Fish and shrimp farmers spread pellets over their ponds by hand, two or three times a day, from a bank that gives poor coverage. They need an autonomous feed boat: an unmanned surface vessel that follows a set course, carries a load of pellets and scatters it as it goes. One person fills it from the bank. It must steer as well with an empty hopper as with a full one. The costly electronics are taken home at night for charging and against theft, by one person and without tools. Whatever touches feed must open for cleaning.

Ponds are fresh or brackish, in full sun, with air up to 40 °C. Farmers repair things themselves, so parts found at pond suppliers are welcome. Farms order single boats, and expect a middle-priced working tool.

The maker is a small light-metal fabrication shop with one skilled welder. It cannot pay for moulds.

| Target or limit | Value |
|---|---|
| Volume | 50 a year |
| Feed load | 24 kg; pellets up to 8 mm, 0.6 to 0.7 kg/l |
| Time to spread a full load | 15 min at most |
| Throw | 3 m at least |
| Running time | 2 h at a mean 220 W, from 25.6 V (existing chargers) |
| Footprint, for a truck bed | 1.9 x 1.3 m at most |
| Draught, loaded | 300 mm at most |
| Filling height over water | 750 mm at most |
| Mass, empty | 50 kg at most |
| Mass of the part taken home | 12 kg at most |
| Wind in which it keeps its course | 8 m/s |
| Lengthwise load on each drive | 100 N |
| Pull on the carrying handle | 250 N |
| Electronics enclosure | IP65 |
| Hand reach to moving feed parts | ISO 13857 |

# The design

**What the pond asks**

The boat weighs up to 50 kg empty and gains 24 kg, so its water line moves a lot while the drives must stay covered. An 8 m/s wind on about 0.5 m² pushes with 0.5 x 1.2 x 8² x 0.5 x 1.2 = 23 N. The hard structural case is 100 N on each drive, 200 N together, far below the deck.

**1. Two bought floats carry it**

A welded punt at the full 1.9 x 1.3 m needs 2.5 m² of bottom and as much deck: 27 kg of 2 mm aluminium, with long watertight seams for one welder. A narrow one, 1.6 x 0.5 m, has about an eighth of the heeling stiffness of two floats 822 mm apart. Stock HDPE aerator floats, 1,620 x 330 x 190 mm, weigh 5 kg each and are sold at pond suppliers. Together they hold an estimated 140 litres against 67 kg loaded.

HDPE grows more than aluminium, so each float gets four 16 x 13 mm slots along its length. A 12 mm sleeve passes through tube and rim and takes the bolt's preload off the plastic.

**2. A flat frame ties them**

The frame is 40 x 20 x 2 mm 6063 tube, welded up flat and bolted down on the decks. The pedestal stands 130 mm inboard of each float's centre. About 275 N a side gives 36 N m, or 18 N m for each of two cross bars, with the diagonals ignored. At the widest slot that is 18,000 / 820 mm³ = 22 MPa.

**3. Drives and electronics leave together**

If the thrusters stayed on the boat, six motor phases would pass through a connector at every docking, near the water. So battery, controllers and both thrusters form one module of about 10.6 kg. Its connector carries only the feed motors, the sensor and the button. The live half hangs mouth down in a well in the module's floor, so it holds no water.

A 3 mm hat-section shoe slides down into two acetal rails with funnel mouths, and two toggle latches hold it. At 200 N of thrust the rails' lower ends take 200 x (270 + 258) / 235 = 449 N together. The shoe's crown is 130 mm wide, which keeps its webs and welds near the rails.

**4. Thrusters deep enough for an empty hopper**

The module's floor sits 60 mm under the deck and its legs are 118 mm long, so the duct tops lie 180 mm under the deck. Empty, the water at the blades should stand about 120 mm under it, which leaves 60 mm over the ducts.

There is no rudder. The thrusters sit 320 mm apart and steer by their difference. Each should give about 65 N from 0.8 N m at 2,000 rpm. The motors are flooded outrunners on water-lubricated bushes, so no shaft seal can wear out.

**5. Dosing with an auger**

A gravity gate is simpler, but its flow changes with the depth of feed and it can bridge. A 55 mm screw of 37 mm pitch on a 14 mm shaft sweeps 82 cm³ a turn. At 80 % filling and 0.65 kg/l that is 43 g, or 2.6 kg/min at 60 rpm.

The feed column over the trough weighs about 28 N and drags with 28 x 0.5 x 0.0275 = 0.39 N m. I allow 1 N m; the gearmotor gives 3, and the board limits it near 6. An Oldham coupling bears 1 mm of offset, and lets auger and gearmotor each draw out lengthwise.

**6. Throwing with a disc**

A 180 mm disc with four vanes turns at 2,500 rpm, so pellets leave at about 262 x 0.086 = 22.5 m/s. At 2.6 kg/min this takes 22 W, or 0.08 N m, against 0.28 rated. The spreader pulls off forward for cleaning, together with its two guide pins. A link in its plug then stops the auger.

A hood that ended at the disc would leave its edge 10 mm behind an open mouth, within a hand's reach at the bank. So the hood runs 113 mm further and ends in a grille of 3 mm sheet, whose crosswise bars stand 120 mm from the disc. Their gaps are 20 mm at most, and one lies right in front of the vanes. The drain slot at the back is 6 mm high, since the disc is only 17 mm behind it; bigger stray pellets stay in until cleaning. Seven screws free the hood's top for scrubbing.

**7. Hands and the hopper**

Eighty 40 mm squares under the lid pass the pellets. The flights lie 216 mm below the grid's underside; the standard asks 200. Openings too small for a finger would allow a shorter distance, but would hold back 8 mm pellets.

**8. Welded boxes that still fit**

Frame, pedestal and hopper each distort when welded. Frame and hopper both lie against the pedestal's front plate, and nothing fits between two fixed faces. At the rear, slots, a heel on top of the frame and a shim of 1 to 5 mm take up what is left.

**Power and cables**

Eight lithium iron phosphate cells give 25.6 V x 20 Ah = 512 Wh. A 60 A fuse and a contactor feed the drives; the red stop bar opens the contactor and cuts all four motors. Thruster leads end in sealed plugs under the floor. On the carrier one cable runs from the dock to a junction box, which feeds gearmotor, sensor, button and spreader.

**Making**

- Sheet parts: 5052, mostly 2 mm, laser-cut, bent, TIG-welded and powder coated; finger grid, shim and board tray stay loose and unpainted. Holes near bends are drilled afterwards; the top row of gaps in the hood's grille, 1 mm under its bend, is milled then too, or its 4 mm webs would fold instead.
- Frame: sawn tube with milled slots; rivet-nut holes are drilled in a jig after welding.
- Auger, disc and hubs: 304 stainless. The flights are pressed rings, which need only a small punch and die.
- Bearing seats: turned 6061.
- Ducts: printed PETG. Propellers, motor bases and nose cones: sintered PA12. At most a hundred of each a year pays for no mould.
- Bought: floats, motors, bearings, battery, controllers, connectors, latches, hinges, lock and handles.

**Assembly and service**

1. Weld the frame, set its rivet nuts, bolt on the floats.
2. Fit out the pedestal, draw it against the frame's middle bar, then screw down feet and heel.
3. Fit auger and gearmotor to the hopper, lower it in, tighten the front, shim the rear.
4. Add grid, lock bar and lid.
5. Build the spreader, slide it on, latch it.
6. Build the module, add legs and thrusters, dock and latch it.

For service the spreader comes off first, then the auger draws out forward with its end cap. The gearmotor comes out through a 130 mm window in the pedestal's back, once the module is off.

**Check against the brief**

| Target | Verdict |
|---|---|
| 50 a year, middle price | Processes suit it; not costed |
| 24 kg of feed | Met by calculation: at 0.6 kg/l it needs 40 litres, and the hopper holds about 44 to its rim. With the rim 35 mm lower it would lack 0.458 x 0.507 x 35 = 8.1 litres, and hold only 21.6 kg of light pellets |
| 15 min | About 9 min by calculation; to be tested |
| Throw 3 m | To be tested, through the bars |
| 2 h at 220 W | Met: 512 / 220 = 2.3 h with a new battery; under 440 / 512 = 86 % of its capacity it must be replaced |
| 1.9 x 1.3 m | Met: 1.62 x 1.152 m |
| Draught 300 mm | About 248 mm at the ducts; to be tested |
| Filling height 750 mm | Rim about 654 mm up when empty; to be tested |
| 50 kg, 12 kg | About 43 and 10.6 kg; to be weighed |
| 8 m/s wind | About 130 N against 23 N; to be tested |
| 100 N on each drive | Leg 29 MPa; shoe an estimated 75 MPa against 80 beside a weld, too close for an estimate: its welds are to be worked out, fatigue included, and tested |
| 250 N on the handle | 125 N on each M6 screw; to be tested |
| IP65 | Gasket, blind threads and sealed fittings; to be tested |
| ISO 13857 | Met at the hopper. Not yet shown at the spreader: the disc's edge is 120 mm and the auger about 210 mm behind bars with gaps of 20 mm at most, for which 120 mm is asked, so the grille must move out by the hood's welding tolerance; the disc is 17 mm behind the 6 mm high drain slot, for which 10 mm is enough |
| Set course, empty or full | Not shown: the control program isn't in the model yet; steering to be tested in both states |
| 40 °C, sun, brackish water | Open: the sealed module's heat is to be worked out, and the 430 steel rotors tested in salt water |
| Taken home without tools | Met: two latches and a blind-mate connector |
| Opens for cleaning | Met: the lid opens; grid, spreader, hood top and auger come off |

These weak spots stay open:

- The bars that keep hands off the disc also stand in the way of some pellets. The throw through them is to be tested, and so is how much feed falls back into the hood. Short of 3 m, the grille needs fewer uprights.
- The shoe's welds have little reserve at peak thrust; a thicker shoe or longer welds must add it.
- The lid stands 160 mm above the satellite antenna and hides part of its sky; unless reception proves enough, it must go on a mast.
- The ducts pass the floats' rims by only 8 mm a side, so the module must be lowered with care; docking trials must show if it needs guides there.
- The disc motor is only IP54, in a box that drains; hosing it down calls for a better sealed one.

design.py (build123d, millimetres) builds the pieces and their assembly, and ends with product, the parts list, where each made piece names the folder of its shop programs. Its other words: bodies: what moves as one, the first standing still; joins: how the copies of a body hold; joints: a tree, each at 0 in the pose drawn; after: joints that move first; holds_by: the pair that keeps a setting, or hand, or load; stops: copies that meet at the end of a range; cables: drawn only; order: each copy with the way it comes from, and how far; show: about six seconds of the product at work; comes_out: pulls right out; yearly: how many are made in a year; spec: the ratings, loads, sizes and flows of such a product; turn: leaves its place by turning; drives: what moves each axis; tools: tool points with their payload; balances: it walks, flies, swims or balances. Part 1 of 4:

FILE: design.py
"""Autonomous pond feed boat: two floats, a slotted frame, a hopper with its auger, a disc spreader and a docked drive module."""
import functools
from math import atan2, copysign, cos, degrees, hypot, radians, sin, tan

from build123d import *

# Heights count from the floats' deck, x runs across the boat, and the spreader lies toward -y.

SHEET, STOUT, PLATE, PLATE_BEND = 2, 3, 6, 9
CLEAR = {3: 3.4, 4: 4.5, 5: 5.5, 6: 6.6, 8: 9}
CLINCH_HOLE = {4: 5.4, 5: 6.4, 6: 8.7}
RIVET_NUT = {4: (6, 10), 5: (7, 11), 6: (9, 13)}
PANEL_THREAD, PANEL_PLAY, PANEL_FLANGE, PANEL_NUT = 16, 0.3, 22, 4  # M16 x 1.5 panel fittings
PANEL_HOLE = PANEL_THREAD + PANEL_PLAY
PANEL_FLATS, LOCK_FLATS = (7,), (-6.5, 6.5)  # a D, and the cam lock's 16 x 13 double D, clock a fitting in its panel
CONNECTOR_THREAD, CONNECTOR_FLATS, CONNECTOR_FLANGE, CONNECTOR_NUT, CONNECTOR_NOSE = 25, (11.5,), 32, 5, 17  # M25 x 1.5 blind-mate connectors
SOCKET_FLOAT = 1.5  # a socket's insert gives so far each way, more than the play of rails or pins, which thus take all side load
PANEL_SEAL_D, PANEL_SEAL_T, PANEL_SEAL_SQUEEZED = 20, 1.5, 1.2

# Floats: stock paddle-wheel aerator floats
FLOAT_L, FLOAT_W, FLOAT_DEEP, FLOAT_X, FLOAT_Y = 1620, 330, 190, 411, -35
FLOAT_END, FLOAT_RAKE, FLOAT_SWEEP, FLOAT_BILGE, FLOAT_DRAFT = 144, 260, 400, 38, 2
TUNNEL_W, TUNNEL_DEEP = 110, 10  # a shallow hollow between two runners, along the bottom
FLOAT_WALL, PINCH_T, PINCH_W = 3.5, 3.6, 4  # the mould pinches the rim shut next to the hull
RIM_W, RIM_END, RIM_T, RIM_EDGE = 33, 22, 6.5, 2.5
RIM_HOLE, RIM_HOLE_X, RIM_HOLE_PITCH, RIM_ROWS = 13, 149, 44, (-335, 426)
LABEL_W, LABEL_L, LABEL_DEEP, LABEL_Y = 26, 108, 2, -514
BUNG_AT, BUNG_D, BUNG_HIGH = (55, 497), 28, 1.5
BOLT_SLOT = (16, 13)  # along the float, which grows 3.4 mm more than the frame over 30 K
NECK_D, NECK_L = 12, 34  # the sealed blowing neck, under the rim at the stern

# Frame
BAR_W, BAR_H, BAR_R = 40, 20, 1
BAR_WALL = 2
FRAME_X, FRAME_Y, INNER_X, NOSE_X, NOSE_Y = 571, 221, 281, 101, -464
FOOT_X, CROSS_Y = INNER_X - BAR_W / 2, FRAME_Y - BAR_W / 2
CROSS_L, OUTER_L = FRAME_X - INNER_X - BAR_W / 2, 2 * (FRAME_Y - BAR_W)
FRONT_ANGLE, REAR_ANGLE, REAR_OVERHANG = degrees(atan2(-FRAME_Y - NOSE_Y, FRAME_X - NOSE_X)), 30.5, 26
FRONT_ROOT = NOSE_Y + BAR_W / 2 / cos(radians(FRONT_ANGLE))
FRONT_L = (-FRAME_Y - FRONT_ROOT) / sin(radians(FRONT_ANGLE))
FRONT_BOLT = (FOOT_X - NOSE_X) / cos(radians(FRONT_ANGLE))
REAR_ROOT = FRAME_Y + (FRAME_X - FOOT_X) * tan(radians(REAR_ANGLE)) - BAR_W / 2 / cos(radians(REAR_ANGLE))
REAR_L = (REAR_ROOT - FRAME_Y) / sin(radians(REAR_ANGLE))
INNER_END = FRAME_Y + (FRAME_X - INNER_X) * tan(radians(REAR_ANGLE)) - BAR_W / cos(radians(REAR_ANGLE))
OUTER_BOLT_X, OUTER_BOLT_Y = 555, 166
FLOAT_BOLTS = [(OUTER_BOLT_X, -OUTER_BOLT_Y), (OUTER_BOLT_X, OUTER_BOLT_Y), (FOOT_X, FRONT_ROOT + FRONT_BOLT * sin(radians(FRONT_ANGLE))), (FOOT_X, REAR_ROOT)]
FLOAT_WASHER = 1.5
SLEEVE_D, SLEEVE_WALL, SLEEVE_HOLE = 12, 1.5, 12.2
RIM_NIP = 0.2  # two wide washers clamp tube and rim by so much; then the sleeve, which passes through both, takes the bolt's preload
SLEEVE_L = BAR_H + RIM_T - RIM_NIP
SHORT_SLOT, LONG_SLOT, STUB_SLOT = (47, 15), (72, 19), (36, 15)
CROSS_SLOTS = [(-88, *SHORT_SLOT), (0, *LONG_SLOT), (88, *SHORT_SLOT)]
OUTER_SLOTS = [(-112, *SHORT_SLOT), (0, *LONG_SLOT), (112, *SHORT_SLOT)]
FRONT_SLOTS = [(64, *STUB_SLOT), (132, *SHORT_SLOT), (221, *SHORT_SLOT), (314, *LONG_SLOT), (407, *SHORT_SLOT)]
REAR_SLOTS = [(71, *SHORT_SLOT), (164, *LONG_SLOT), (257, *SHORT_SLOT)]
INNER_SLOTS, INNER_SIDE_SLOT = [(282, *LONG_SLOT)], (117, 45, 10)
FOOT_SCREWS, SKIRT_SCREWS = (-CROSS_Y, 0, CROSS_Y), (-244, -122, 122, 244)

# Frame, pedestal and hopper are welded and coated apart. Each is pushed against the front of the next, and nowhere fits between two fixed faces.
WELD_ROOM = 3  # what is left free at the rear, and each way in the feet's slots
FOOT_SLOT, WALL_SLOT = (7 + 2 * WELD_ROOM, 7), (9.5, CLEAR[5])  # across the boat in the feet, upright in skirt and waist
REAR_BAR_Y = CROSS_Y - WELD_ROOM
HEEL_X, HEEL_W, HEEL_SCREWS, HEEL_HOLE, HEEL_WASHER_D, HEEL_WASHER_T = 250, 42, (-105, -60, 60, 105), 11, 17, 3  # the flange by which the pedestal's back stands on the frame

# Hopper and pedestal
AUGER_Z, TUBE_D, TUBE_WALL = 220, 65, 2
SLOPE, RIM_X, RIM_Z, RIM_FRONT = 51, 231, 534, -293
VEE_Z = AUGER_Z - TUBE_D / 2 / cos(radians(SLOPE))
BAND_Z = VEE_Z + RIM_X * tan(radians(SLOPE))
WAIST_Z, FLARE_Z, PEDESTAL_TOP = 332, 334, 331
WAIST_SCREWS, WAIST_SCREW_Z = (-93, -44, 44, 93), 317
TUBE_SLOT = TUBE_D + 2 * (SHEET + WELD_ROOM)  # passes the fillet weld round the tube's root
HOPPER_FRONT, HOPPER_REAR = -FRAME_Y, FRAME_Y - WELD_ROOM
INSIDE_FRONT, INSIDE_REAR = HOPPER_FRONT + SHEET, HOPPER_REAR - SHEET
SHIM_X, SHIM_H = 105, 22
SEAT_L, TROUGH_END, TROUGH_TOP = 24, 62, 270
# The grid lies under the lid, and passes pellets up to 8 mm. ISO 13857 asks 200 behind squares up to 40, and 120 behind the gaps up to 20 at its edges; the flights lie 218 below.
GRID_Z, GRID_Y, GRID_X, GRID_L, GRID_MESH, GRID_PITCH, GRID_COUNT = 466, -37, 213, 488, 40, 48, (8, 10)
GRID_BAR_W, GRID_SCREW_X, GRID_BARS = 22, 200, [GRID_Y + k * GRID_PITCH for k in (-3, 3)]
BUTTON_AT = (155, 142)
JUNCTION_Z, JUNCTION_SIZE, JUNCTION_SCREW_X = 90, (90, 36, 60), 30
SERVICE_WINDOW, SERVICE_Z = 130, 215  # the gearmotor comes out through it once the module is off

# Lid
LID_X, LID_FRONT, LID_REAR, LID_TOP, LID_SKIRT = 236, -298, 223, 540, 20
LID_GASKET_W, LID_GASKET_T, LID_GASKET_IN = 12, 6, 3  # soft closed-cell foam, which the rim squeezes to 4
RIB_X, RIB_Y = 218, -24
HANDLE_L, HANDLE_H, HANDLE_W, HANDLE_PITCH, HANDLE_FOOT, LID_HANDLE_Y = 162, 46, 28, 132, 8, -30
LOCK_AT, LOCK_HEAD, LOCK_LEVER = (55, -63), 3, 112
LOCK_BAR_Z, LOCK_BAR_Y, LOCK_BAR, LOCK_TAB, CAM_T = 511, -105, 20, 24, 3
HINGE_X, HINGE_Y, HINGE_Z, HINGE_W, HINGE_LEAF, LID_OPEN = 203, LID_REAR + 5, 519, 50, 2, 105
HINGE_SCREW_X, HINGE_UP, HINGE_DOWN, HINGE_PLATE_W, HINGE_PLATE_H, HINGE_PLATE_UNDER = 12, 10, 16, 48, 40, 12

# Auger
CAP_D, CAP_FLAT, CAP_T, CAP_Y, CAP_PCD, RETAINER_PCD = 90, 33, 6, -379, 75, 36
CAP_ANGLES = range(-45, 226, 45)
TUBE_START = CAP_Y + CAP_T + PLATE
OUTLET_FROM, OUTLET_TO, OUTLET_DEEP, CHEEK_L = -361, -327, 22, 44
SPOUT_TOP, SPOUT_DEEP = 1, 36.5  # under the axis; cheeks and back end 3 above the hood and leave no gap over 6, behind which ISO 13857 asks 10
BEARING_BORE, BEARING_D, BEARING_W, SEAL_D, SEAL_W = 12, 28, 8, 24, 7  # 6001 bearing, 14 x 24 x 7 lip seal
SHAFT_D, JOURNAL_D, SHAFT_END, TANG_W, TANG_L = 14, 11.97, 93, 7, 13
END_FLOAT = 1.5  # feeding presses the auger on its rear bearing; in reverse the front one slides so far, up to its retainer
SHAFT_START = CAP_Y + END_FLOAT
FLIGHT_D, FLIGHT_PITCH, FLIGHT_TURN, FLIGHTS, FLIGHT_T = 55, 37, 358, 11, 2
FLIGHT_LEAD = FLIGHT_PITCH * FLIGHT_TURN / 360
BLOCK_D, BLOCK_SPIGOT, BLOCK_L, BLOCK_PCD = 60, 32, 12, 44
BRACKET_Y = TROUGH_END + PLATE + BLOCK_L
BRACKET_L, BRACKET_W, BRACKET_H, BRACKET_BORE, GEARMOTOR_SPIGOT, GEARMOTOR_BOLTS, GEARMOTOR_SHAFT, SENSOR_HOLE = 50, 76, 80, 22, 28, 58, 10, 8.3
GEARMOTOR_HOLE = GEARMOTOR_SPIGOT + 0.2
BRACKET_DROP = BRACKET_H / 2 - STOUT
# An Oldham coupling: a greased slider with two crossed slots floats between the auger's tang and the tenon of a hub on the gearmotor.
# It bears 1 mm of offset and 1 degree, and auger and gearmotor each draw out of it lengthwise.
SLIDER_D, SLIDER_L, SLIDER_GAP, SLOT_PLAY, SLOT_LEAD = 20, 24, 0.5, 0.15, 1.5
COUPLING_D, COUPLING_L, TENON_L, COUPLING_SCREW, MAGNET_AT = 26, 20, 7, 10, 10
SLIDER_Y = BRACKET_Y + SLIDER_GAP
COUPLING_Y = SLIDER_Y + SLIDER_L + SLIDER_GAP

# Spreader
TILT, HOOD_Y, HOOD_Z, HOOD_X, DISC_Y = 5, -458, 131, -23, 100
HOOD_R, HOOD_FLARE, HOOD_H, HOOD_EAVE, HOOD_SILL, HOOD_TIP = 107, 31.5, 59, 15, 3, 264
HOOD_TAB_W, HOOD_TAB_HOLE, HOOD_TABS = 16, 8.5, (12, 160)
DROP_W, DROP_FROM, DROP_TO = 72, 72, 130
SCUPPER_ANGLE, SCUPPER_H = 34, 6  # at the floor's lowest point, below the disc; water and small stray pellets leave over the box's back. ISO 13857 asks 10 behind it
BOX_X, BOX_FRONT, BOX_REAR, BOX_LIP, BOX_HANDLE_Z = 104, -454, -230, 12, 76
BOX_RIM_FROM, BOX_RIM_TO, BOX_RIM_W = 5, 229.5, 19
FLOOR_SCREWS = [(-93, 13), (0, 13), (93, 13), (-93, 43), (93, 43)]
BOX_LID_SCREWS = [(x, y) for x in (-93, 93) for y in (204, 221)]
DISC_D, DISC_Z = 180, 20
# A grille closes the hood's mouth: ISO 13857 asks 120 behind gaps up to 20. The middle row of gaps lies right in front of the vanes.
HOOD_MOUTH = DISC_D / 2 + 120 + STOUT
GRILLE_GAPS, GRILLE_MESH, GRILLE_PITCH, GRILLE_COUNT, GRILLE_FLANGE, GRILLE_SCREWS = ((4, 17), (20, 40), (43, 52)), 66, 70, 7, 16, (-180, 0, 180)
VANE_FROM, VANE_H, HUB_D, HUB_Z, HUB_SPIGOT, DISC_SHAFT = 16, 16, 24, 11.5, 14, 8
COLLAR_D, COLLAR_T, COLLAR_NECK, COLLAR_H, DISC_MOTOR_PCD = 56, 5, 24, 7, 42
COLLAR_RING, COLLAR_CORD, COLLAR_GROOVE_W, COLLAR_GROOVE = 28, 2, 2.7, 1.5  # O-ring 28 x 2, squeezed by a quarter
PIN_X, PIN_Z, PIN_D, PIN_L, SPREADER_PLUG_Z = 70, 50, 8, 20, 65
PIN_SHOULDER_D, PIN_SHOULDER_L = 12, -FRAME_Y - SHEET - BOX_REAR  # the shoulders meet the pedestal before the plug bottoms in its socket
EAR_X, EAR_Y, EAR_W, EAR_H, EAR_LEAD = 104.5, -434, 28, 62, 4
KEEPER_W, KEEPER_REACH, KEEPER_L, KEEPER_MITRE = 12, 19, 21, 30

# Toggle latch: y runs along it and z away from its seat
LATCH_PIVOT, LATCH_SCREWS, LATCH_REACH, LATCH_OPEN, LATCH_T, SPREADER_LATCH_Z = (7, 7), (21, 37), 82, 60, 1.5, 24
LOOP_OFF, LOOP_WIRE, LATCH_DRAW, HOOK_R = 6, 2.5, 5, 3  # the toggle draws its loop down into a half-round hook
KEEPER_HOOK = EAR_X + PLATE + LOOP_OFF - BOX_X

# Dock and module. Rails, shoe and plug count from the deck, the module's other heights from its floor.
MODULE_DROP = 60  # docked, its floor lies so far under the deck, and the ducts stay under water when the hopper is empty
RAIL_X, RAIL_W, RAIL_FROM, RAIL_TO, RAIL_GROOVE, RAIL_GROOVE_W = 77, 24, 35, 300, 10.5, STOUT + 1  # the rails end short of the shoe, so the thrust does not bear on its corners
RAIL_MOUTH, RAIL_FLARE = 20, 30  # the groove's funnel takes a wing that is lowered along the lid's skirt
RAIL_SCREWS, RAIL_SCREW_X, RAIL_TAPPED, RAIL_DRILLED = (50, 150, 222), 94, 9.6, 10.8
RAIL_Y = FRAME_Y + SHEET + RAIL_W / 2
SHOE_CROWN, SHOE_LAND, SHOE_BEND, SHOE_WING, SHOE_EAR, SHOE_FROM, SHOE_TOP = 65, 11, 60, 87, 114, 10, 315
MODULE_Y, MODULE_DEEP, MODULE_X, MODULE_FOOT_X, MODULE_H, MODULE_KINK = 249, 100, 100, 134, 428, 133
CHIN_Y, CHIN_Z = 323, 44
GASKET_T, GASKET_SQUEEZED, COVER_SPACER = 3, 2, 7  # closed-cell foam; a spacer round each screw sets the squeeze
MODULE_FACE = MODULE_Y + MODULE_DEEP - SHEET - GASKET_SQUEEZED
MODULE_INSIDE = MODULE_Y + SHEET
COVER_SCREWS = [(0, 416), (0, 137), (0, 53), *((s * x, z) for s in (-1, 1) for x, z in ((90, 417), (90, 403), (90, 268), (90, 137), (101, 93), (111, 53)))]
MODULE_RIM_W, SHELF_Z, SHELF_BAR = 18, 146, 18
SHELF_SLOT, SHELF_SLOT_X, SHELF_SLOT_Y = (64, 18), 84, 44
GAUGE_Z, GAUGE_W, GAUGE_H, GAUGE_BEZEL = 391, 58, 29, 3.5
MODULE_HANDLE_Y, STOP_AT, GNSS_AT, SIDE_FITTING = 290, (-4, 324), (-64, 324), (304, 401)
LEG_Y, LEG_W, LEG_L, LEG_IN, LEG_OUT = 287, 56, 118, 70, 190
LEG_BOLT_X, LEG_BOLT_Y, LEG_BLOCK_H, LEG_TAPPED, LEG_DRILLED = (80, 113), 19, 16, 11.5, 13
BOSS_D, BOSS_L, BOSS_TAPPED, BOSS_DRILLED = 16, 14, 9.5, 11
POWER_SOCKET_X, DOCK_X, PROBE_X, PROBE_Z = 104, -42, 45, -92
DOCK_Y, DOCK_Z, SOCKET_BRACKET_W, SOCKET_BRACKET_END = 290, -26, 46, 309
WELL_X, WELL_END, WELL_TOP = SOCKET_BRACKET_W / 2 + WELD_ROOM + SHEET, SOCKET_BRACKET_END + WELD_ROOM + SHEET, MODULE_DROP + SHEET
BACK_FITTING_X, BACK_FITTING_Z = 24, 128  # vent and charge socket stand in the shoe's window, clear of the waves
DUST_CAP_Y, DUST_CAP_D, DUST_CAP_L, DUST_CAP_HOLE = 253, 21, 15, 20
BATTERY_W, BATTERY_DEEP, BATTERY_H, PAD_T, PAD_SQUEEZED, BACK_PADS = 140, 74, 220, 3, 2, (205, 315)
BMS_AT, FUSE_AT, FUSE_L, FUSE_EAR, POST_Z = (-26, 245), (36, 245), 80, 24, 322
BATTERY_PLATE, BATTERY_PLATE_R, POST_WINDOW, POST_WINDOW_R, POST_WINDOW_Z = (162, 185), 5, (104, 26), 6, POST_Z - 2
BATTERY_Z, BATTERY_ROOM = SHELF_Z + PAD_SQUEEZED, BATTERY_DEEP + PAD_SQUEEZED
TRAY_Z = BATTERY_Z + BATTERY_H + PAD_SQUEEZED
STRAP_X, STRAP_Z, TRAY_X, TRAY_STUD_X, TRAY_STUD_Z = 75, (175, 340), 76, 68, 392
BOARD_L, BOARD_W, BOARD_T, BOARD_HOLE_IN, BOARD_Y, BOARD_LIFT = 124, 70, 1.6, 4, 293, 8
BOARD_SOCKETS = {"left controller": (-54, -23.5), "dock power": (-54, -12), "contactor": (-55, 3), "drive supply": (-41, 4), "GNSS": (-44, 28), "antenna": (-18, 12), "stop": (-4, 28), "gauge": (22, 26),
                 "dock signals": (-3, -29), "logic supply": (52, 8), "probe": (54, -8), "right controller": (52, -22)}
BAY_Z, ESC_X, ESC_EAR, CONTACTOR_EAR = 95, 58, 23, 25

# Thruster: z runs along its axis toward the nose, y points up
THRUSTER_X, DUCT_D, DUCT_BORE, DUCT_L, PAD_H, PAD_Z, PAD_HOLES = 160, 156, 132, 78, 80, 24, (22, 28)
POD_D, NOSE_TIP, TAIL_TIP, TAIL_BASE, ARMS, STRUTS, BLADES = 80, 128, -24, 8, 4, 5, 5
BASE_FROM, BASE_TO, ARM_FOOT_R, ARM_FOOT_W, ARM_SCREW_R, NOSE_SCREW_R, LEAD_R = 56, 68, 72, 12, 75, 29, 18
ARM_Z = (BASE_FROM + BASE_TO) / 2
STATOR_D, STATOR_BORE, STATOR_FROM, STATOR_L, ROTOR_D, ROTOR_FROM, ROTOR_TO, ROTOR_PCD = 52, 20, 28, 24, 64, 16, 55, 36
POST_FROM, BUSH_D, BUSH_L, SPINDLE_D, PROP_FROM, BLADE_Z = 26, 10, 10, 8, 12, 34
SPINDLE_HEAD, LEAD_HOLE, PRINT_PLAY = 11, 10, 0.4
BLADE_ROWS = [(36, 26, 5, 25), (46, 30, 4, 20), (55, 31, 3, 17), (63, 26, 2.2, 15)]  # radius, chord, thickness, angle
THRUSTER_Z, DUCT_Y = -LEG_L - PAD_H, LEG_Y - PAD_Z
DECK = MODULE_DROP - THRUSTER_Z + DUCT_D / 2

X, Y, Z = Vector(1, 0, 0), Vector(0, 1, 0), Vector(0, 0, 1)
FOOTED = (Align.CENTER, Align.CENTER, Align.MIN)
HUNG = (Align.CENTER, Align.CENTER, Align.MAX)
SIDES = (-1, 1)


def polar(r, angle):
    return r * cos(radians(angle)), r * sin(radians(angle))


def seat(at, normal, across=None):
    """A place on a face, with z pointing out of it."""
    return Location(Plane(at, x_dir=across, z_dir=normal))


def behind(place, grip):
    """The place on the far side of a grip, facing the other way."""
    return place * Pos(0, 0, -grip) * Rot(180, 0, 0)


def sealed(place):
    """The place of a panel fitting that stands on a sealing washer."""
    return place * Pos(0, 0, PANEL_SEAL_SQUEEZED)


def holes(places, d, depth):
    with Locations(*places):
        Hole(d / 2, depth)


def slotted_holes(places, size, depth):
    """Each slot lies along its place's x."""
    with BuildSketch(*places, mode=Mode.PRIVATE) as slots:
        SlotOverall(*size)
    extrude(slots.sketch, depth, both=True, mode=Mode.SUBTRACT)


def blind_holes(places, d, depth):
    """Drilled holes that end in the drill's point."""
    holes(places, d, depth)
    with Locations(*(behind(p, depth) for p in places)):
        Cone(d / 2, 0, 0.3 * d, align=FOOTED, mode=Mode.SUBTRACT)


def block(x, y, z, mode=Mode.ADD):
    """A box between two values on each axis."""
    with Locations((sum(x) / 2, sum(y) / 2, sum(z) / 2)):
        Box(*(abs(b - a) for a, b in (x, y, z)), mode=mode)


def rod(d, z0, z1, at=(0, 0), mode=Mode.ADD):
    with Locations((*at, min(z0, z1))):
        Cylinder(d / 2, abs(z1 - z0), align=FOOTED, mode=mode)


def d_bar(d, flats, z0, z1):
    """A round bar with a flat at each given x."""
    with BuildPart() as bar:
        rod(d, z0, z1)
        for x in flats:
            block((x, copysign(d, x)), (-d, d), (z0, z1), Mode.SUBTRACT)
    return bar.part


def d_holes(places, thread, flats, depth):
    """Panel holes that keep a flatted barrel from turning."""
    cutter = d_bar(thread + PANEL_PLAY, [x + copysign(PANEL_PLAY / 2, x) for x in flats], -depth, depth)
    with Locations(*places):
        add(cutter, mode=Mode.SUBTRACT)


def outline(points, plane=Plane.XY):
    return Face(Wire.make_polygon([plane.from_local_coords(p) for p in points]))


def mirrored(points):
    """A right half, from the bottom up, closed by its mirror image."""
    return [*points, *((-x, y) for x, y in reversed(points) if x)]


def turned(points, mode=Mode.ADD):
    """Revolves a (radius, z) outline about z."""
    revolve(outline(points, Plane.XZ), Axis.Z, mode=mode)


def hexagon(across, z0, z1, mode=Mode.ADD):
    extrude(outline([polar(across / 2 / cos(radians(30)), 60 * k) for k in range(6)], Plane.XY.offset(z0)), z1 - z0, dir=Z, mode=mode)


def bent_sheet(axes, path, t, spans, radii=None):
    """A sheet with parallel bends. path: the corners of one face on two axes, with the metal to its left.
    spans: each flange's extent on the third axis, (from, to), or (from, to, from, to) at its two ends.
    radii: inside radii by corner, where they are not t."""
    u, v, w = {"XY": (X, Y, Z), "XZ": (X, Z, Y), "YZ": (Y, Z, X)}[axes]
    corners = [u * a + v * b for a, b in path]
    ways = [(b - a).normalized() for a, b in zip(corners, corners[1:])]
    lefts = [v * d.dot(u) - u * d.dot(v) for d in ways]
    turns = [0, *(atan2(b.dot(left), b.dot(a)) for a, b, left in zip(ways, ways[1:], lefts)), 0]
    rounds = [(radii or {}).get(k, t) + t * (turn > 0) for k, turn in enumerate(turns)]
    backs = [r * tan(abs(turn) / 2) for r, turn in zip(rounds, turns)]
    solids, ends = [], []
    for k, (way, left, span) in enumerate(zip(ways, lefts, spans)):
        lo0, hi0, lo1, hi1 = (*span, *span)[:4]
        length = (corners[k + 1] - corners[k]).length
        ends.append([(corners[k] + way * s, lo0 + (lo1 - lo0) * s / length, hi0 + (hi1 - hi0) * s / length) for s in (backs[k], length - backs[k + 1])])
        (a, a0, a1), (b, b0, b1) = ends[k]
        solids.append(Solid.extrude(Face(Wire.make_polygon([a + w * a0, b + w * b0, b + w * b1, a + w * a1])), left * t))
        if abs(turns[k]) > 1e-6:
            c, c0, c1 = ends[k - 1][1]
            lo, hi, side = max(a0, c0), min(a1, c1), 1 if turns[k] > 0 else -1
            root = c + w * lo
            edge = Face(Wire.make_polygon([root, c + w * hi, c + w * hi + lefts[k - 1] * t, root + lefts[k - 1] * t]))
            solids.append(Solid.revolve(edge, degrees(abs(turns[k])), Axis(c + lefts[k - 1] * side * rounds[k], ways[k - 1].cross(way))))
    return solids[0].fuse(*solids[1:]).clean()


def vee_x(z, inside=0):
    """Half the hopper's width at a height."""
    return (z - VEE_Z) / tan(radians(SLOPE)) - inside / sin(radians(SLOPE))


def module_x(z, inside=0):
    """Half the module's width at a height."""
    flare = (MODULE_FOOT_X - MODULE_X) / MODULE_KINK
    return max(MODULE_X - inside, MODULE_X + (MODULE_KINK - z) * flare - inside * hypot(1, flare))


def module_outline(inside, z0, z1):
    return mirrored([(module_x(z, inside), z) for z in (z0, MODULE_KINK, z1) if z0 <= z <= z1])


def hood_side(r, along=0):
    """A point on the hood's right flank, r from the disc's axis and so far in front of the round back."""
    x, y = polar(r, HOOD_FLARE)
    return x + along * sin(radians(HOOD_FLARE)), y - along * cos(radians(HOOD_FLARE))


def hood_flank(r, reach=HOOD_MOUTH):
    """The flank's length, up to so far in front of the disc's axis."""
    return (hood_side(r)[1] + reach) / cos(radians(HOOD_FLARE))


# ---------------------------------------------------------------- Where the fasteners sit

HOOD = seat((0, HOOD_Y, HOOD_Z), (0, *polar(1, 90 - TILT)), X)
DISC = HOOD * Pos(HOOD_X, DISC_Y, 0)
SLOPE_FOOT = Vector(0, TROUGH_END + 0.5, TROUGH_TOP - 0.2)
SLOPE_PLANE = Plane(SLOPE_FOOT, x_dir=X, z_dir=(0, -1, 1))
LOCK_SCREW = (RIM_X - SHEET - LOCK_TAB / 2 - 2, LOCK_BAR_Y + 12)

foot_seats = [Pos(s * INNER_X, y, BAR_H + SHEET) for s in SIDES for y in FOOT_SCREWS]
heel_seats = [Pos(x, REAR_BAR_Y, BAR_H + SHEET) for x in HEEL_SCREWS]
skirt_seats = [seat((x, -FRAME_Y - SHEET, BAR_H / 2), -Y, Z) for x in SKIRT_SCREWS]
waist_seats, shim_seats = ([seat((x, s * (FRAME_Y + SHEET), WAIST_SCREW_Z), Y * s, Z) for x in WAIST_SCREWS] for s in SIDES)
rail_seats = [seat((s * RAIL_SCREW_X, FRAME_Y, z), -Y) for s in SIDES for z in RAIL_SCREWS]
junction_seats = [seat((s * JUNCTION_SCREW_X, FRAME_Y + SHEET, JUNCTION_Z), Y) for s in SIDES]
grid_seats = [Pos(s * GRID_SCREW_X, y, GRID_Z) for y in GRID_BARS for s in SIDES]
lock_bar_seats = [Pos(s * LOCK_SCREW[0], LOCK_SCREW[1], LOCK_BAR_Z + SHEET) for s in SIDES]
hinge_places = [Pos(s * HINGE_X, HINGE_Y, HINGE_Z) for s in SIDES]
hinge_upper = [seat((s * HINGE_SCREW_X, LID_REAR + HINGE_LEAF - HINGE_Y, HINGE_UP), Y) for s in SIDES]
hinge_lower = [Pos(0, 0, -HINGE_UP - HINGE_DOWN) * p for p in hinge_upper]
lid_hinge_seats = [h * p for h in hinge_places for p in hinge_upper]
hopper_hinge_seats = [h * p for h in hinge_places for p in hinge_lower]
HINGE_PAD = LID_REAR + HINGE_LEAF - HOPPER_REAR
handle_feet = [Pos(s * HANDLE_PITCH / 2, 0, 0) for s in SIDES]
LID_HANDLE, BOX_HANDLE, MODULE_HANDLE = seat((0, LID_HANDLE_Y, LID_TOP), Z, Y), seat((0, BOX_FRONT, BOX_HANDLE_Z), -Y, X), Pos(0, MODULE_HANDLE_Y, MODULE_H)
LID_LOCK = Pos(*LOCK_AT, LID_TOP)
BUTTON = seat((BUTTON_AT[0], -FRAME_Y - SHEET, BUTTON_AT[1]), -Y)
CAP = seat((0, CAP_Y, AUGER_Z), -Y, X)
cap_holes = [Pos(*polar(CAP_PCD / 2, a)) for a in CAP_ANGLES]
retainer_holes = [Pos(*polar(RETAINER_PCD / 2, 90 * k)) for k in range(4)]
block_holes = [Pos(*polar(BLOCK_PCD / 2, 45 + 90 * k)) for k in range(4)]
gearmotor_holes = [Pos(s * GEARMOTOR_BOLTS / 2, t * GEARMOTOR_BOLTS / 2) for s in SIDES for t in SIDES]
disc_motor_holes = [Pos(*polar(DISC_MOTOR_PCD / 2, 45 + 90 * k)) for k in range(4)]
hood_tab_holes = [Pos(s * x, y) for s in SIDES for x, y in (hood_side(HOOD_R + HOOD_TAB_HOLE, a) for a in HOOD_TABS)]
grille_holes = [Pos(x, HOOD_TAB_HOLE + STOUT - HOOD_MOUTH) for x in GRILLE_SCREWS]
pin_seats = [seat((s * PIN_X, BOX_REAR, PIN_Z), Y) for s in SIDES]
SPREADER_PLUG, SPREADER_SOCKET = seat((0, BOX_REAR, SPREADER_PLUG_Z), Y, X), seat((0, -FRAME_Y - SHEET, SPREADER_PLUG_Z), -Y, X)
DOCK_LATCH_Z = SHOE_TOP - HOOK_R - LATCH_REACH
latch_places = [*(seat((s * (EAR_X + PLATE), EAR_Y, SPREADER_LATCH_Z), X * s, Y * s) for s in SIDES), *(seat((s * (RAIL_X + RAIL_W), RAIL_Y, DOCK_LATCH_Z), X * s, Y * s) for s in SIDES)]
leg_holes = [seat((x, s * LEG_BOLT_Y, 0), -Z) for x in LEG_BOLT_X for s in SIDES]
pad_holes = [(s * PAD_HOLES[0] / 2, t * PAD_HOLES[1] / 2) for s in SIDES for t in SIDES]
power_seats = [seat((s * POWER_SOCKET_X, LEG_Y, 0), -Z) for s in SIDES]
# The live half of the dock connector is the socket, which hangs mouth down in the module's well and holds no water. The plug on the carrier is dead when it lies open.
DOCK_SOCKET, PROBE_GLAND = seat((DOCK_X, DOCK_Y, MODULE_DROP), -Z, X), seat((PROBE_X, LEG_Y, 0), -Z, X)
VENT, CHARGE = (seat((s * BACK_FITTING_X, MODULE_Y, BACK_FITTING_Z), -Y, X) for s in SIDES)
DOCK_PLUG, DUST_CAP, STOP, GNSS = Pos(DOCK_X, DOCK_Y, DOCK_Z), Pos(DOCK_X, DUST_CAP_Y, DOCK_Z), Pos(*STOP_AT, MODULE_H), Pos(*GNSS_AT, MODULE_H)
SWITCH, ANTENNA = seat((MODULE_X, *SIDE_FITTING), X, Y), seat((-MODULE_X, *SIDE_FITTING), -X, -Y)
esc_studs = [(s * ESC_X + t * ESC_EAR, BAY_Z) for s in SIDES for t in SIDES]
contactor_studs = [(0, BAY_Z + s * CONTACTOR_EAR) for s in SIDES]
tray_studs = [(s * TRAY_STUD_X, TRAY_STUD_Z) for s in SIDES]
strap_studs = [(s * STRAP_X, z) for z in STRAP_Z for s in SIDES]
stud_seats = [seat((x, MODULE_INSIDE, z), Y) for x, z in esc_studs + contactor_studs + tray_studs + strap_studs]
fuse_studs = [(FUSE_AT[0] + s * FUSE_EAR, FUSE_AT[1]) for s in SIDES]
board_holes = [(s * (BOARD_L / 2 - BOARD_HOLE_IN), t * (BOARD_W / 2 - BOARD_HOLE_IN)) for s in SIDES for t in SIDES]
arm_seats = [Rot(0, 0, 45 + 360 / ARMS * k) * seat((ARM_SCREW_R, 0, ARM_Z), X) for k in range(ARMS)]
nose_holes = [(s * NOSE_SCREW_R, 0) for s in SIDES]
rotor_holes = [(s * ROTOR_PCD / 2, 0) for s in SIDES]


def on_auger(y):
    """A place on the auger's axis, with z pointing to the module."""
    return seat((0, y, AUGER_Z), Y, X)


# ---------------------------------------------------------------- Floats and frame

NECK = seat((0, FLOAT_L / 2, -NECK_D / 2), Y, X)


def blow_neck():
    """A U-shaped rib with the deck for its top."""
    with BuildPart() as neck:
        with BuildSketch(Plane(NECK)):
            Circle(NECK_D / 2)
            Rectangle(NECK_D, NECK_D / 2, align=(Align.CENTER, Align.MAX))
        extrude(amount=-NECK_L)
    return neck.part


def float_room(inset):
    """The space that the float's skin encloses, inset from its outside."""
    reach = FLOAT_L / 2 - RIM_END
    rake = atan2(FLOAT_DEEP - FLOAT_END, FLOAT_RAKE)
    with BuildPart() as room:
        with BuildSketch():
            SlotOverall(2 * (reach - inset), FLOAT_W - 2 * (RIM_W + inset), rotation=90)
        hull = extrude(amount=-FLOAT_DEEP - 1, taper=FLOAT_DRAFT)
        with BuildSketch(Plane.YZ) as keel:
            knee = reach - FLOAT_RAKE - inset * tan(rake / 2)
            Polygon(*mirrored([(knee, inset - FLOAT_DEEP), (FLOAT_L / 2, inset - FLOAT_DEEP + (FLOAT_L / 2 - knee) * tan(rake)), (FLOAT_L / 2, 0)]), align=None)
            fillet(keel.vertices().group_by(Axis.Y)[0], FLOAT_SWEEP - inset)
        extrude(amount=FLOAT_W, both=True, mode=Mode.INTERSECT)
        fillet([e for e in room.edges() if e.bounding_box().max.Z < -FLOAT_END / 2 and e.bounding_box().size.Y > 1], FLOAT_BILGE - inset)
        tunnel = TUNNEL_W ** 2 / 8 / TUNNEL_DEEP + TUNNEL_DEEP / 2
        with Locations(seat((0, 0, TUNNEL_DEEP - FLOAT_DEEP - tunnel), Y, X)):
            Cylinder(tunnel + inset, FLOAT_L, mode=Mode.SUBTRACT)
        if inset:
            split(bisect_by=Plane.XY.offset(-inset), keep=Keep.BOTTOM)
            chamfer(room.edges().group_by(Axis.Z)[-1], 1.2)
        else:
            with BuildSketch():
                SlotOverall(FLOAT_L, FLOAT_W, rotation=90)
            extrude(amount=-RIM_T)
            level = [e for e in room.edges() if e.bounding_box().size.Z < 0.01 and e.center().Z > -RIM_T - 0.01]
            fillet([e for e in level if abs(e.vertices()[0].X) > FLOAT_W / 2 - 1], RIM_EDGE)
            with BuildSketch(Plane.XY.offset(-PINCH_T)):
                SlotOverall(2 * (reach + PINCH_W), FLOAT_W - 2 * (RIM_W - PINCH_W), rotation=90)
            groove = extrude(amount=-RIM_T, taper=-FLOAT_DRAFT, mode=Mode.PRIVATE)
            add(groove.cut(hull), mode=Mode.SUBTRACT)
            add(blow_neck())
            rod(BUNG_D, 0, BUNG_HIGH, (BUNG_AT[0], BUNG_AT[1] - FLOAT_Y))
        with BuildSketch(Plane.XY.offset(-inset)):
            with Locations((0, LABEL_Y - FLOAT_Y)):
                RectangleRounded(LABEL_W + 0.9 * inset, LABEL_L + 0.9 * inset, 4 + inset / 2)
        extrude(amount=-LABEL_DEEP, taper=45, mode=Mode.SUBTRACT)
    return room.part


@functools.cache
def float_moulding():
    with BuildPart() as moulding:
        add(float_room(0))
        add(float_room(FLOAT_WALL), mode=Mode.SUBTRACT)
    return moulding.part


def make_float(side):
    """The float as it is sold, with its rows of rim holes, and four slots for the frame's bolts."""
    bolts = [(side * (x - FLOAT_X), y - FLOAT_Y) for x, y in FLOAT_BOLTS]
    rows = [(s * RIM_HOLE_X, row + k * RIM_HOLE_PITCH - FLOAT_Y) for s in SIDES for row in RIM_ROWS for k in (-1, 0, 1)]
    with BuildPart() as part:
        add(float_moulding())
        with BuildSketch():
            with Locations(*((u, v) for u, v in rows if all(hypot(u - x, v - y) > RIM_HOLE for x, y in bolts))):
                Circle(RIM_HOLE / 2)
            with Locations(*bolts):
                SlotOverall(*BOLT_SLOT, rotation=90)
        extrude(amount=-RIM_T, mode=Mode.SUBTRACT)
    return part.part


def make_left_float():
    return make_float(-1)


def make_right_float():
    return make_float(1)


# Frame bars lie along x: from, to, the two mitres, slots (place, length, width), holes through both walls (x, y, diameter)
BARS = {
    "Outer rail": (-OUTER_L / 2, OUTER_L / 2, 0, 0, OUTER_SLOTS, [(s * OUTER_BOLT_Y, FRAME_X - BAR_W / 2 - OUTER_BOLT_X, SLEEVE_HOLE) for s in SIDES]),
    "Cross bar": (-CROSS_L / 2, CROSS_L / 2, 0, 0, CROSS_SLOTS, []),
    "Inner rail": (-FRAME_Y, INNER_END, 0, REAR_ANGLE, INNER_SLOTS, [(y, 0, RIVET_NUT[6][0]) for y in FOOT_SCREWS]),
    "Front diagonal": (0, FRONT_L, FRONT_ANGLE, FRONT_ANGLE - 90, FRONT_SLOTS, [(FRONT_BOLT, 0, SLEEVE_HOLE)]),
    "Rear diagonal": (-REAR_OVERHANG, REAR_L, 0, 90 - REAR_ANGLE, REAR_SLOTS, [(0, 0, SLEEVE_HOLE)]),
    "Middle bar": (-FOOT_X, FOOT_X, 0, 0, [], []),
    "Rear bar": (-FOOT_X, FOOT_X, 0, 0, [], [(x, 0, RIVET_NUT[6][0]) for x in HEEL_SCREWS]),
    "Nose rail": (NOSE_Y, -FRAME_Y, 0, 0, [], []),
    "Nose bar": (BAR_W - NOSE_X, NOSE_X - BAR_W, 0, 0, [], []),
}


def frame_bar(name):
    start, end, first, last, slots, through = BARS[name]
    with BuildPart() as part:
        with BuildSketch(Plane.YZ.offset(start - BAR_W)):
            RectangleRounded(BAR_W, BAR_H, BAR_R)
            Rectangle(BAR_W - 2 * BAR_WALL, BAR_H - 2 * BAR_WALL, mode=Mode.SUBTRACT)
        extrude(amount=end - start + 2 * BAR_W)
        split(bisect_by=Plane((start, 0, 0), z_dir=(*polar(1, -first), 0)), keep=Keep.TOP)
        split(bisect_by=Plane((end, 0, 0), z_dir=(*polar(1, -last), 0)), keep=Keep.BOTTOM)
        for x, length, width in slots:
            with BuildSketch():
                with Locations((x, 0)):
                    SlotOverall(length, width)
            extrude(amount=BAR_H, both=True, mode=Mode.SUBTRACT)
        for x, y, d in through:
            holes([(x, y)], d, BAR_H)
    return part.part


def make_outer_rail():
    return frame_bar("Outer rail")


def make_cross_bar():
    return frame_bar("Cross bar")


def make_inner_rail():
    with BuildPart() as part:
        add(frame_bar("Inner rail"))
        with BuildSketch(Plane.XZ):
            with Locations((INNER_SIDE_SLOT[0], 0)):
                SlotOverall(*INNER_SIDE_SLOT[1:])
        extrude(amount=BAR_W, mode=Mode.SUBTRACT)
    return part.part


def make_front_diagonal():
    return frame_bar("Front diagonal")


def make_rear_diagonal():
    return frame_bar("Rear diagonal")


def make_middle_bar():
    with BuildPart() as part:
        add(frame_bar("Middle bar"))
        holes([seat((x, -BAR_W / 2, 0), -Y) for x in SKIRT_SCREWS], RIVET_NUT[5][0], 2 * BAR_WALL)
    return part.part


def make_rear_bar():
    return frame_bar("Rear bar")


def make_nose_rail():
    return frame_bar("Nose rail")


def make_nose_bar():
    return frame_bar("Nose bar")


def make_bolt_sleeve():
    with BuildPart() as part:
        Cylinder(SLEEVE_D / 2, SLEEVE_L, align=HUNG)
        Hole(SLEEVE_D / 2 - SLEEVE_WALL)
    return part.part


def make_latch_ear():
    """Its inner edges are chamfered, and lead the spreader's box in."""
    with BuildPart() as part:
        with BuildSketch() as sketch:
            Rectangle(EAR_W, EAR_H, align=(Align.CENTER, Align.MIN))
            fillet(sketch.vertices().group_by(Axis.Y)[-1], 5)
        extrude(amount=PLATE)
        for s in SIDES:
            extrude(outline([(s * (EAR_W / 2 - EAR_LEAD), 0), (s * EAR_W / 2, 0), (s * EAR_W / 2, EAR_LEAD)], Plane.XZ), EAR_H, dir=Y, mode=Mode.SUBTRACT)
        holes([(0, SPREADER_LATCH_Z - BAR_H + y) for y in LATCH_SCREWS], 4, 2 * PLATE)
    return part.part


# ---------------------------------------------------------------- Pedestal

def pedestal_x(z):
    return FOOT_X + (vee_x(WAIST_Z) - FOOT_X) * (z - BAR_H) / (WAIST_Z - BAR_H)


def make_pedestal_side():
    """A foot on the inner rail, the leaning wall, and a seat that the hopper's slope lies on."""
    tip = WAIST_Z - SEAT_L * sin(radians(SLOPE))
    path = [(FOOT_X + BAR_W, BAR_H + SHEET), (pedestal_x(BAR_H + SHEET), BAR_H + SHEET), (vee_x(WAIST_Z), WAIST_Z), (vee_x(tip), tip)]
    with BuildPart() as part:
        add(bent_sheet("XZ", path, SHEET, [(-FRAME_Y, FRAME_Y)] * 3))
        slotted_holes(foot_seats[3:], FOOT_SLOT, SHEET)
    return part.part


def make_pedestal_front():
    """The frame's middle bar and the hopper both lie against its inside."""
    with BuildPart() as part:
        extrude(outline(mirrored([(FOOT_X, 0), (FOOT_X, BAR_H), (pedestal_x(PEDESTAL_TOP), PEDESTAL_TOP)]), Plane.XZ.offset(FRAME_Y)), SHEET, dir=-Y)
        slotted_holes(skirt_seats + waist_seats, WALL_SLOT, SHEET)
        with BuildSketch(Plane.XZ.offset(FRAME_Y)):
            with Locations((0, PEDESTAL_TOP)):
                SlotCenterToCenter(2 * (PEDESTAL_TOP - AUGER_Z), TUBE_SLOT, rotation=90)
            RectangleRounded(2 * NOSE_X + 8, 2 * BAR_H + 8, 3)
        extrude(amount=SHEET, mode=Mode.SUBTRACT)
        holes([BUTTON], PANEL_HOLE, 2 * SHEET)
        d_holes([SPREADER_SOCKET], CONNECTOR_THREAD, CONNECTOR_FLATS, 2 * SHEET)
        holes(pin_seats, CLEAR[PIN_D], PIN_L)
    return part.part


def make_pedestal_back():
    """Its heel is bent inward and stands on top of the frame's rear bar."""
    back, foot, top = FRAME_Y + SHEET, pedestal_x(BAR_H), pedestal_x(PEDESTAL_TOP)
    with BuildPart() as part:
        add(bent_sheet("YZ", [(back - HEEL_W, BAR_H), (back, BAR_H), (back, PEDESTAL_TOP)], SHEET, [(-HEEL_X, HEEL_X), (-foot, foot, -top, top)]))
        holes(heel_seats, HEEL_HOLE, 2 * SHEET)
        slotted_holes(shim_seats, WALL_SLOT, SHEET)
        with BuildSketch(Plane.XZ.offset(-FRAME_Y)):
            with Locations((0, SERVICE_Z)):
                RectangleRounded(SERVICE_WINDOW, SERVICE_WINDOW, 15)
        extrude(amount=-SHEET, mode=Mode.SUBTRACT)
        holes(rail_seats, CLEAR[5], 2 * SHEET)
        holes(junction_seats, CLEAR[4], 2 * SHEET)
    return part.part

def make_waist_shim():
    """Drops over the four started screws, between hopper and pedestal. It is picked from 1 to 5 thick, to fill the gap."""
    with BuildPart() as part:
        with BuildSketch():
            with Locations((0, PEDESTAL_TOP - SHIM_H / 2)):
                RectangleRounded(2 * SHIM_X, SHIM_H, 2)
            with Locations(*((x, WAIST_SCREW_Z - SHIM_H / 2) for x in WAIST_SCREWS)):
                SlotCenterToCenter(SHIM_H, CLEAR[6], rotation=90, mode=Mode.SUBTRACT)
        extrude(amount=WELD_ROOM)
    return part.part


def make_socket_bracket():
    """Holds the dock plug under the module's socket, and keeps the plug's cap while the module is on."""
    back, span = FRAME_Y + SHEET, (DOCK_X - SOCKET_BRACKET_W / 2, DOCK_X + SOCKET_BRACKET_W / 2)
    with BuildPart() as part:
        add(bent_sheet("YZ", [(back, 3 * BAR_H), (back, DOCK_Z - PLATE), (SOCKET_BRACKET_END, DOCK_Z - PLATE)], PLATE, [span] * 2, {1: PLATE_BEND}))
        fillet(part.edges().filter_by(Axis.Z).group_by(Axis.Y)[-1], 10)
        d_holes([DOCK_PLUG], CONNECTOR_THREAD, CONNECTOR_FLATS, 2 * PLATE)
        holes([DUST_CAP], DUST_CAP_HOLE, 2 * PLATE)
    return part.part


def make_dock_rail():
    """A guide for the module's shoe, along z; the groove opens toward -x and the latch sits on the +x face."""
    with BuildPart() as part:
        block((0, RAIL_W), (-RAIL_W / 2, RAIL_W / 2), (RAIL_FROM, RAIL_TO))
        block((0, RAIL_GROOVE), (-RAIL_GROOVE_W / 2, RAIL_GROOVE_W / 2), (RAIL_FROM, RAIL_TO), Mode.SUBTRACT)
        extrude(outline(mirrored([(RAIL_GROOVE_W / 2, RAIL_TO - RAIL_FLARE), (RAIL_MOUTH / 2, RAIL_TO)]), Plane.YZ), RAIL_GROOVE, dir=X, mode=Mode.SUBTRACT)
        holes([seat((RAIL_SCREW_X - RAIL_X, 0, z), Y) for z in RAIL_SCREWS], 5, RAIL_W)
        latch_holes = [seat((RAIL_W, 0, DOCK_LATCH_Z + y), X) for y in LATCH_SCREWS]
        holes(latch_holes, 4, RAIL_TAPPED)
        blind_holes(latch_holes, 3.3, RAIL_DRILLED)
    return part.part


# ---------------------------------------------------------------- Hopper and lid

def make_hopper_body():
    """One sheet from rim to rim; its round bottom is the auger's trough."""
    half = [(vee_x(TROUGH_TOP), TROUGH_TOP), (vee_x(FLARE_Z), FLARE_Z), (RIM_X, BAND_Z), (RIM_X, RIM_Z)]
    front = RIM_FRONT + SHEET
    spans = [(INSIDE_FRONT, TROUGH_END) * 2, (INSIDE_FRONT, INSIDE_REAR) * 2, (INSIDE_FRONT, INSIDE_REAR, front, INSIDE_REAR), (front, INSIDE_REAR) * 2]
    with BuildPart() as part:
        add(bent_sheet("XZ", [*((-x, z) for x, z in half[::-1]), (0, VEE_Z), *half], SHEET, [s[2:] + s[:2] for s in spans[::-1]] + spans, {4: TUBE_D / 2 - SHEET}))
    return part.part


def make_hopper_front():
    path = [(INSIDE_FRONT, AUGER_Z), (INSIDE_FRONT, FLARE_Z), (RIM_FRONT + SHEET, BAND_Z), (RIM_FRONT + SHEET, RIM_Z)]
    low, waist = vee_x(AUGER_Z), vee_x(FLARE_Z)
    with BuildPart() as part:
        add(bent_sheet("YZ", path, SHEET, [(-low, low, -waist, waist), (-waist, waist, -RIM_X, RIM_X), (-RIM_X, RIM_X)]))
        with BuildSketch(Plane.XZ.offset(-INSIDE_FRONT)):
            with Locations((0, AUGER_Z)):
                Circle(low)
                Rectangle(2 * low, low, align=(Align.CENTER, Align.MIN), mode=Mode.SUBTRACT)
        extrude(amount=SHEET)
        holes([on_auger(INSIDE_FRONT)], TUBE_D - 2 * TUBE_WALL, 2 * SHEET)
        holes(waist_seats, CLINCH_HOLE[5], 3 * SHEET)
    return part.part


def make_hopper_back():
    with BuildPart() as part:
        extrude(outline(mirrored([(vee_x(TROUGH_TOP), TROUGH_TOP), (RIM_X, BAND_Z), (RIM_X, RIM_Z)]), Plane.XZ.offset(-INSIDE_REAR)), SHEET, dir=Y)
        holes(shim_seats, CLINCH_HOLE[5], 3 * SHEET + WELD_ROOM)
        holes(hopper_hinge_seats, CLEAR[4], HINGE_PAD + 2 * SHEET)
    return part.part


def make_hinge_plate():
    """Backs the hopper's wall behind a hinge, and takes its two screws."""
    with BuildPart() as part:
        with BuildSketch():
            with Locations((0, HINGE_PLATE_H / 2 - HINGE_PLATE_UNDER)):
                RectangleRounded(HINGE_PLATE_W, HINGE_PLATE_H, 4)
        extrude(amount=PLATE)
        holes([(s * HINGE_SCREW_X, 0) for s in SIDES], 4, 2 * PLATE)
    return part.part


def make_hopper_slope():
    """A false back at 45 degrees that leads the feed to the trough and roofs the gearmotor."""
    rise = INSIDE_REAR - SLOPE_FOOT.Y - 0.1
    with BuildPart() as part:
        extrude(outline(mirrored([(vee_x(SLOPE_FOOT.Z + h, SHEET) - 0.1, h / cos(radians(45))) for h in (0, rise)]), SLOPE_PLANE), SHEET, dir=SLOPE_PLANE.z_dir)
    return part.part


def make_trough_end():
    """z = 0 faces the feed; y points down."""
    top, low = AUGER_Z - SLOPE_FOOT.Z + 0.1, vee_x(AUGER_Z)
    with BuildPart() as part:
        with BuildSketch():
            Circle(low)
            Polygon(*mirrored([(vee_x(AUGER_Z - top), top), (low, 0)]), align=None)
        extrude(amount=PLATE)
        Hole(BLOCK_SPIGOT / 2 + 0.1)
        holes(block_holes, 4, 2 * PLATE)
    return part.part


def make_finger_grid():
    """Two notches let it down past the lock tabs."""
    with BuildPart() as part:
        with BuildSketch(Plane.XY.offset(GRID_Z)):
            with Locations((0, GRID_Y)):
                RectangleRounded(2 * GRID_X, GRID_L, 5)
                with GridLocations(GRID_PITCH, GRID_PITCH, *GRID_COUNT):
                    RectangleRounded(GRID_MESH, GRID_MESH, 4, mode=Mode.SUBTRACT)
            with Locations(*((s * LOCK_SCREW[0], LOCK_SCREW[1]) for s in SIDES)):
                RectangleRounded(LOCK_TAB + 4 + 2 * WELD_ROOM, LOCK_TAB + 2 * WELD_ROOM, 3, mode=Mode.SUBTRACT)
        extrude(amount=-SHEET)
        holes(grid_seats, CLEAR[6], 2 * SHEET)
    return part.part


def make_grid_bar():
    """An angle across the hopper, under a land of the grid; the ends of its web follow the hopper's walls."""
    top, edge, half = GRID_Z - SHEET, GRID_BAR_W / 2, RIM_X - SHEET - 0.2
    knee, foot = BAND_Z + SHEET, vee_x(top - GRID_BAR_W, SHEET) - 0.5
    with BuildPart() as part:
        add(bent_sheet("YZ", [(edge, top), (-edge, top), (-edge, knee), (-edge, top - GRID_BAR_W)], SHEET, [(-half, half), (-half, half), (-half, half, -foot, foot)]))
        holes([(s * GRID_SCREW_X, 0, top) for s in SIDES], CLINCH_HOLE[5], 2 * SHEET)
    return part.part


def make_lock_tab():
    with BuildPart() as part:
        Box(LOCK_TAB + 4, LOCK_TAB, PLATE, align=FOOTED)
        Hole(5 / 2)
    return part.part


LOCK_BAR_X = RIM_X - 3 * SHEET


def angle_bar(half):
    extrude(outline([(0, 0), (LOCK_BAR, 0), (LOCK_BAR, SHEET), (SHEET, SHEET), (SHEET, LOCK_BAR), (0, LOCK_BAR)], Plane.YZ), half, both=True)


def make_lock_bar():
    with BuildPart() as part:
        angle_bar(LOCK_BAR_X)
        holes([(s * LOCK_SCREW[0], LOCK_SCREW[1] - LOCK_BAR_Y) for s in SIDES], CLEAR[5], 2 * SHEET)
    return part.part


def tray(x, front, rear, floor, brim, t):
    """A pan with four walls from floor to brim; the side walls stand between the end walls."""
    way, inset = 1 if brim > floor else -1, 2 * t
    across = [(-x, brim), (-x, floor), (x, floor), (x, brim)][::way]
    along = [(front, brim), (front, floor), (rear, floor), (rear, brim)][::way]
    side = (front + t + 0.2, rear - t - 0.2)
    add(bent_sheet("XZ", across, t, [side, (front + inset, rear - inset), side]))
    add(bent_sheet("YZ", along, t, [(0.3 - x, x - 0.3), (inset - x, x - inset), (0.3 - x, x - 0.3)]))


def make_lid():
    """Its four corners are welded shut."""
    with BuildPart() as part:
        tray(LID_X, LID_FRONT, LID_REAR, LID_TOP, LID_TOP - LID_SKIRT, SHEET)
        holes([LID_HANDLE * p for p in handle_feet], CLINCH_HOLE[6], 2 * SHEET)
        d_holes([LID_LOCK], PANEL_THREAD, LOCK_FLATS, 2 * SHEET)
        holes(lid_hinge_seats, CLINCH_HOLE[4], HINGE_LEAF + 2 * SHEET)
    return part.part


def make_lid_rib():
    """Carries the pull of lock and handle out to the gasket."""
    with BuildPart() as part:
        angle_bar(RIB_X)
    return part.part


def make_lid_gasket():
    width, length = 2 * (LID_X - LID_GASKET_IN), LID_REAR - LID_FRONT - 2 * LID_GASKET_IN
    with BuildPart() as part:
        with BuildSketch():
            RectangleRounded(width, length, 1)
            RectangleRounded(width - 2 * LID_GASKET_W, length - 2 * LID_GASKET_W, 4, mode=Mode.SUBTRACT)
        extrude(amount=LID_GASKET_T)
    return part.part


# ---------------------------------------------------------------- Auger

TUBE_L = HOPPER_FRONT - TUBE_START


def make_auger_tube():
    """Along x, with the outlet toward +z."""
    with BuildPart() as part:
        with BuildSketch(Plane.YZ):
            Circle(TUBE_D / 2)
            Circle(TUBE_D / 2 - TUBE_WALL, mode=Mode.SUBTRACT)
        extrude(amount=TUBE_L)
        block((OUTLET_FROM - TUBE_START, OUTLET_TO - TUBE_START), (-TUBE_D, TUBE_D), (TUBE_D / 2 - OUTLET_DEEP, TUBE_D), Mode.SUBTRACT)
    return part.part


def cap_flat():
    block((-CAP_D, CAP_D), (-CAP_D, -CAP_FLAT), (-CAP_D, CAP_D), Mode.SUBTRACT)


def make_tube_flange():
    with BuildPart() as part:
        Cylinder(CAP_D / 2, PLATE, align=FOOTED)
        cap_flat()
        Hole(TUBE_D / 2 - TUBE_WALL)
        holes(cap_holes, 4, 2 * PLATE)
    return part.part


def make_spout_cheek():
    """Its lower edge falls from the flange's flat, as the hood does."""
    with BuildPart() as part:
        extrude(outline([(0, -SPOUT_TOP), (0, -CAP_FLAT), (CHEEK_L, -SPOUT_DEEP), (CHEEK_L, -SPOUT_TOP)]), SHEET, dir=Z)
    return part.part


def make_spout_back():
    """A saddle under the tube, from cheek to cheek: it keeps fingers from the outlet's edge."""
    half = TUBE_D / 2 + SHEET
    with BuildPart() as part:
        block((-half, half), (-SPOUT_DEEP, -SPOUT_TOP), (0, SHEET))
        Hole(TUBE_D / 2 + 0.05)
    return part.part


CAP_SPIGOT, CAP_SEAT = TUBE_D / 2 - TUBE_WALL - 0.3, BEARING_W + 2 * END_FLOAT
CAP_L = CAP_SEAT + STOUT
CAP_PROFILE = [(CAP_SPIGOT - 0.6, -CAP_L), (CAP_SPIGOT, 0.6 - CAP_L), (CAP_SPIGOT, -CAP_T), (CAP_D / 2, -CAP_T), (CAP_D / 2, -0.5), (CAP_D / 2 - 0.5, 0)]
CAP_BORE = [(BEARING_D / 2 + 0.5, 0), (BEARING_D / 2, -0.5), (BEARING_D / 2, -CAP_SEAT), (11, -CAP_SEAT), (11, -CAP_L)]


def make_end_cap():
    with BuildPart() as part:
        turned(CAP_PROFILE + CAP_BORE)
        cap_flat()
        holes(cap_holes, CLEAR[4], 2 * CAP_T)
        holes(retainer_holes, 3, 3 * CAP_T)
    return part.part


def make_bearing_retainer():
    with BuildPart() as part:
        with BuildSketch() as sketch:
            RegularPolygon(RETAINER_PCD / 2 + 8, 4)
            fillet(sketch.vertices(), 5)
            Circle(10, mode=Mode.SUBTRACT)
        extrude(amount=SHEET)
        holes(retainer_holes, CLEAR[3], 2 * SHEET)
    return part.part


SHAFT_L, SHAFT_REAR = SHAFT_END - SHAFT_START, BRACKET_Y - BEARING_W - SHAFT_START
SHAFT_PROFILE = [(JOURNAL_D / 2 - 0.6, 0), (JOURNAL_D / 2, 0.6), (JOURNAL_D / 2, BEARING_W), (SHAFT_D / 2, BEARING_W), (SHAFT_D / 2, SHAFT_REAR - 1), (SHAFT_D / 2 - 0.3, SHAFT_REAR),
                 (JOURNAL_D / 2, SHAFT_REAR), (JOURNAL_D / 2, SHAFT_L - 0.6), (JOURNAL_D / 2 - 0.6, SHAFT_L)]


def make_auger_shaft():
    with BuildPart() as part:
        turned([(0, 0), *SHAFT_PROFILE, (0, SHAFT_L)])
        for s in SIDES:
            block((s * TANG_W / 2, s * SHAFT_D), (-SHAFT_D, SHAFT_D), (SHAFT_L - TANG_L, SHAFT_L), Mode.SUBTRACT)
    return part.part


def flight_half(r):
    """Half the flight's thickness along the axis at a radius."""
    return FLIGHT_T / 2 * hypot(1, FLIGHT_PITCH / radians(360) / r)


FLIGHT_RADII = (SHAFT_D / 2 + 0.05, 12, FLIGHT_D / 2)


def make_auger_flight():
    """One turn of the screw, pressed from a slit ring."""
    with BuildPart() as part:
        with BuildLine():
            path = Helix(FLIGHT_PITCH, FLIGHT_LEAD, FLIGHT_RADII[0])
        sweep(outline([*((r, -flight_half(r)) for r in FLIGHT_RADII), *((r, flight_half(r)) for r in FLIGHT_RADII[::-1])], Plane.XZ), path, is_frenet=True)
    return part.part


BLOCK_PROFILE = [(BLOCK_SPIGOT / 2 - 0.5, -PLATE), (BLOCK_SPIGOT / 2, 0.5 - PLATE), (BLOCK_SPIGOT / 2, 0), (BLOCK_D / 2, 0), (BLOCK_D / 2, BLOCK_L - 0.5), (BLOCK_D / 2 - 0.5, BLOCK_L)]
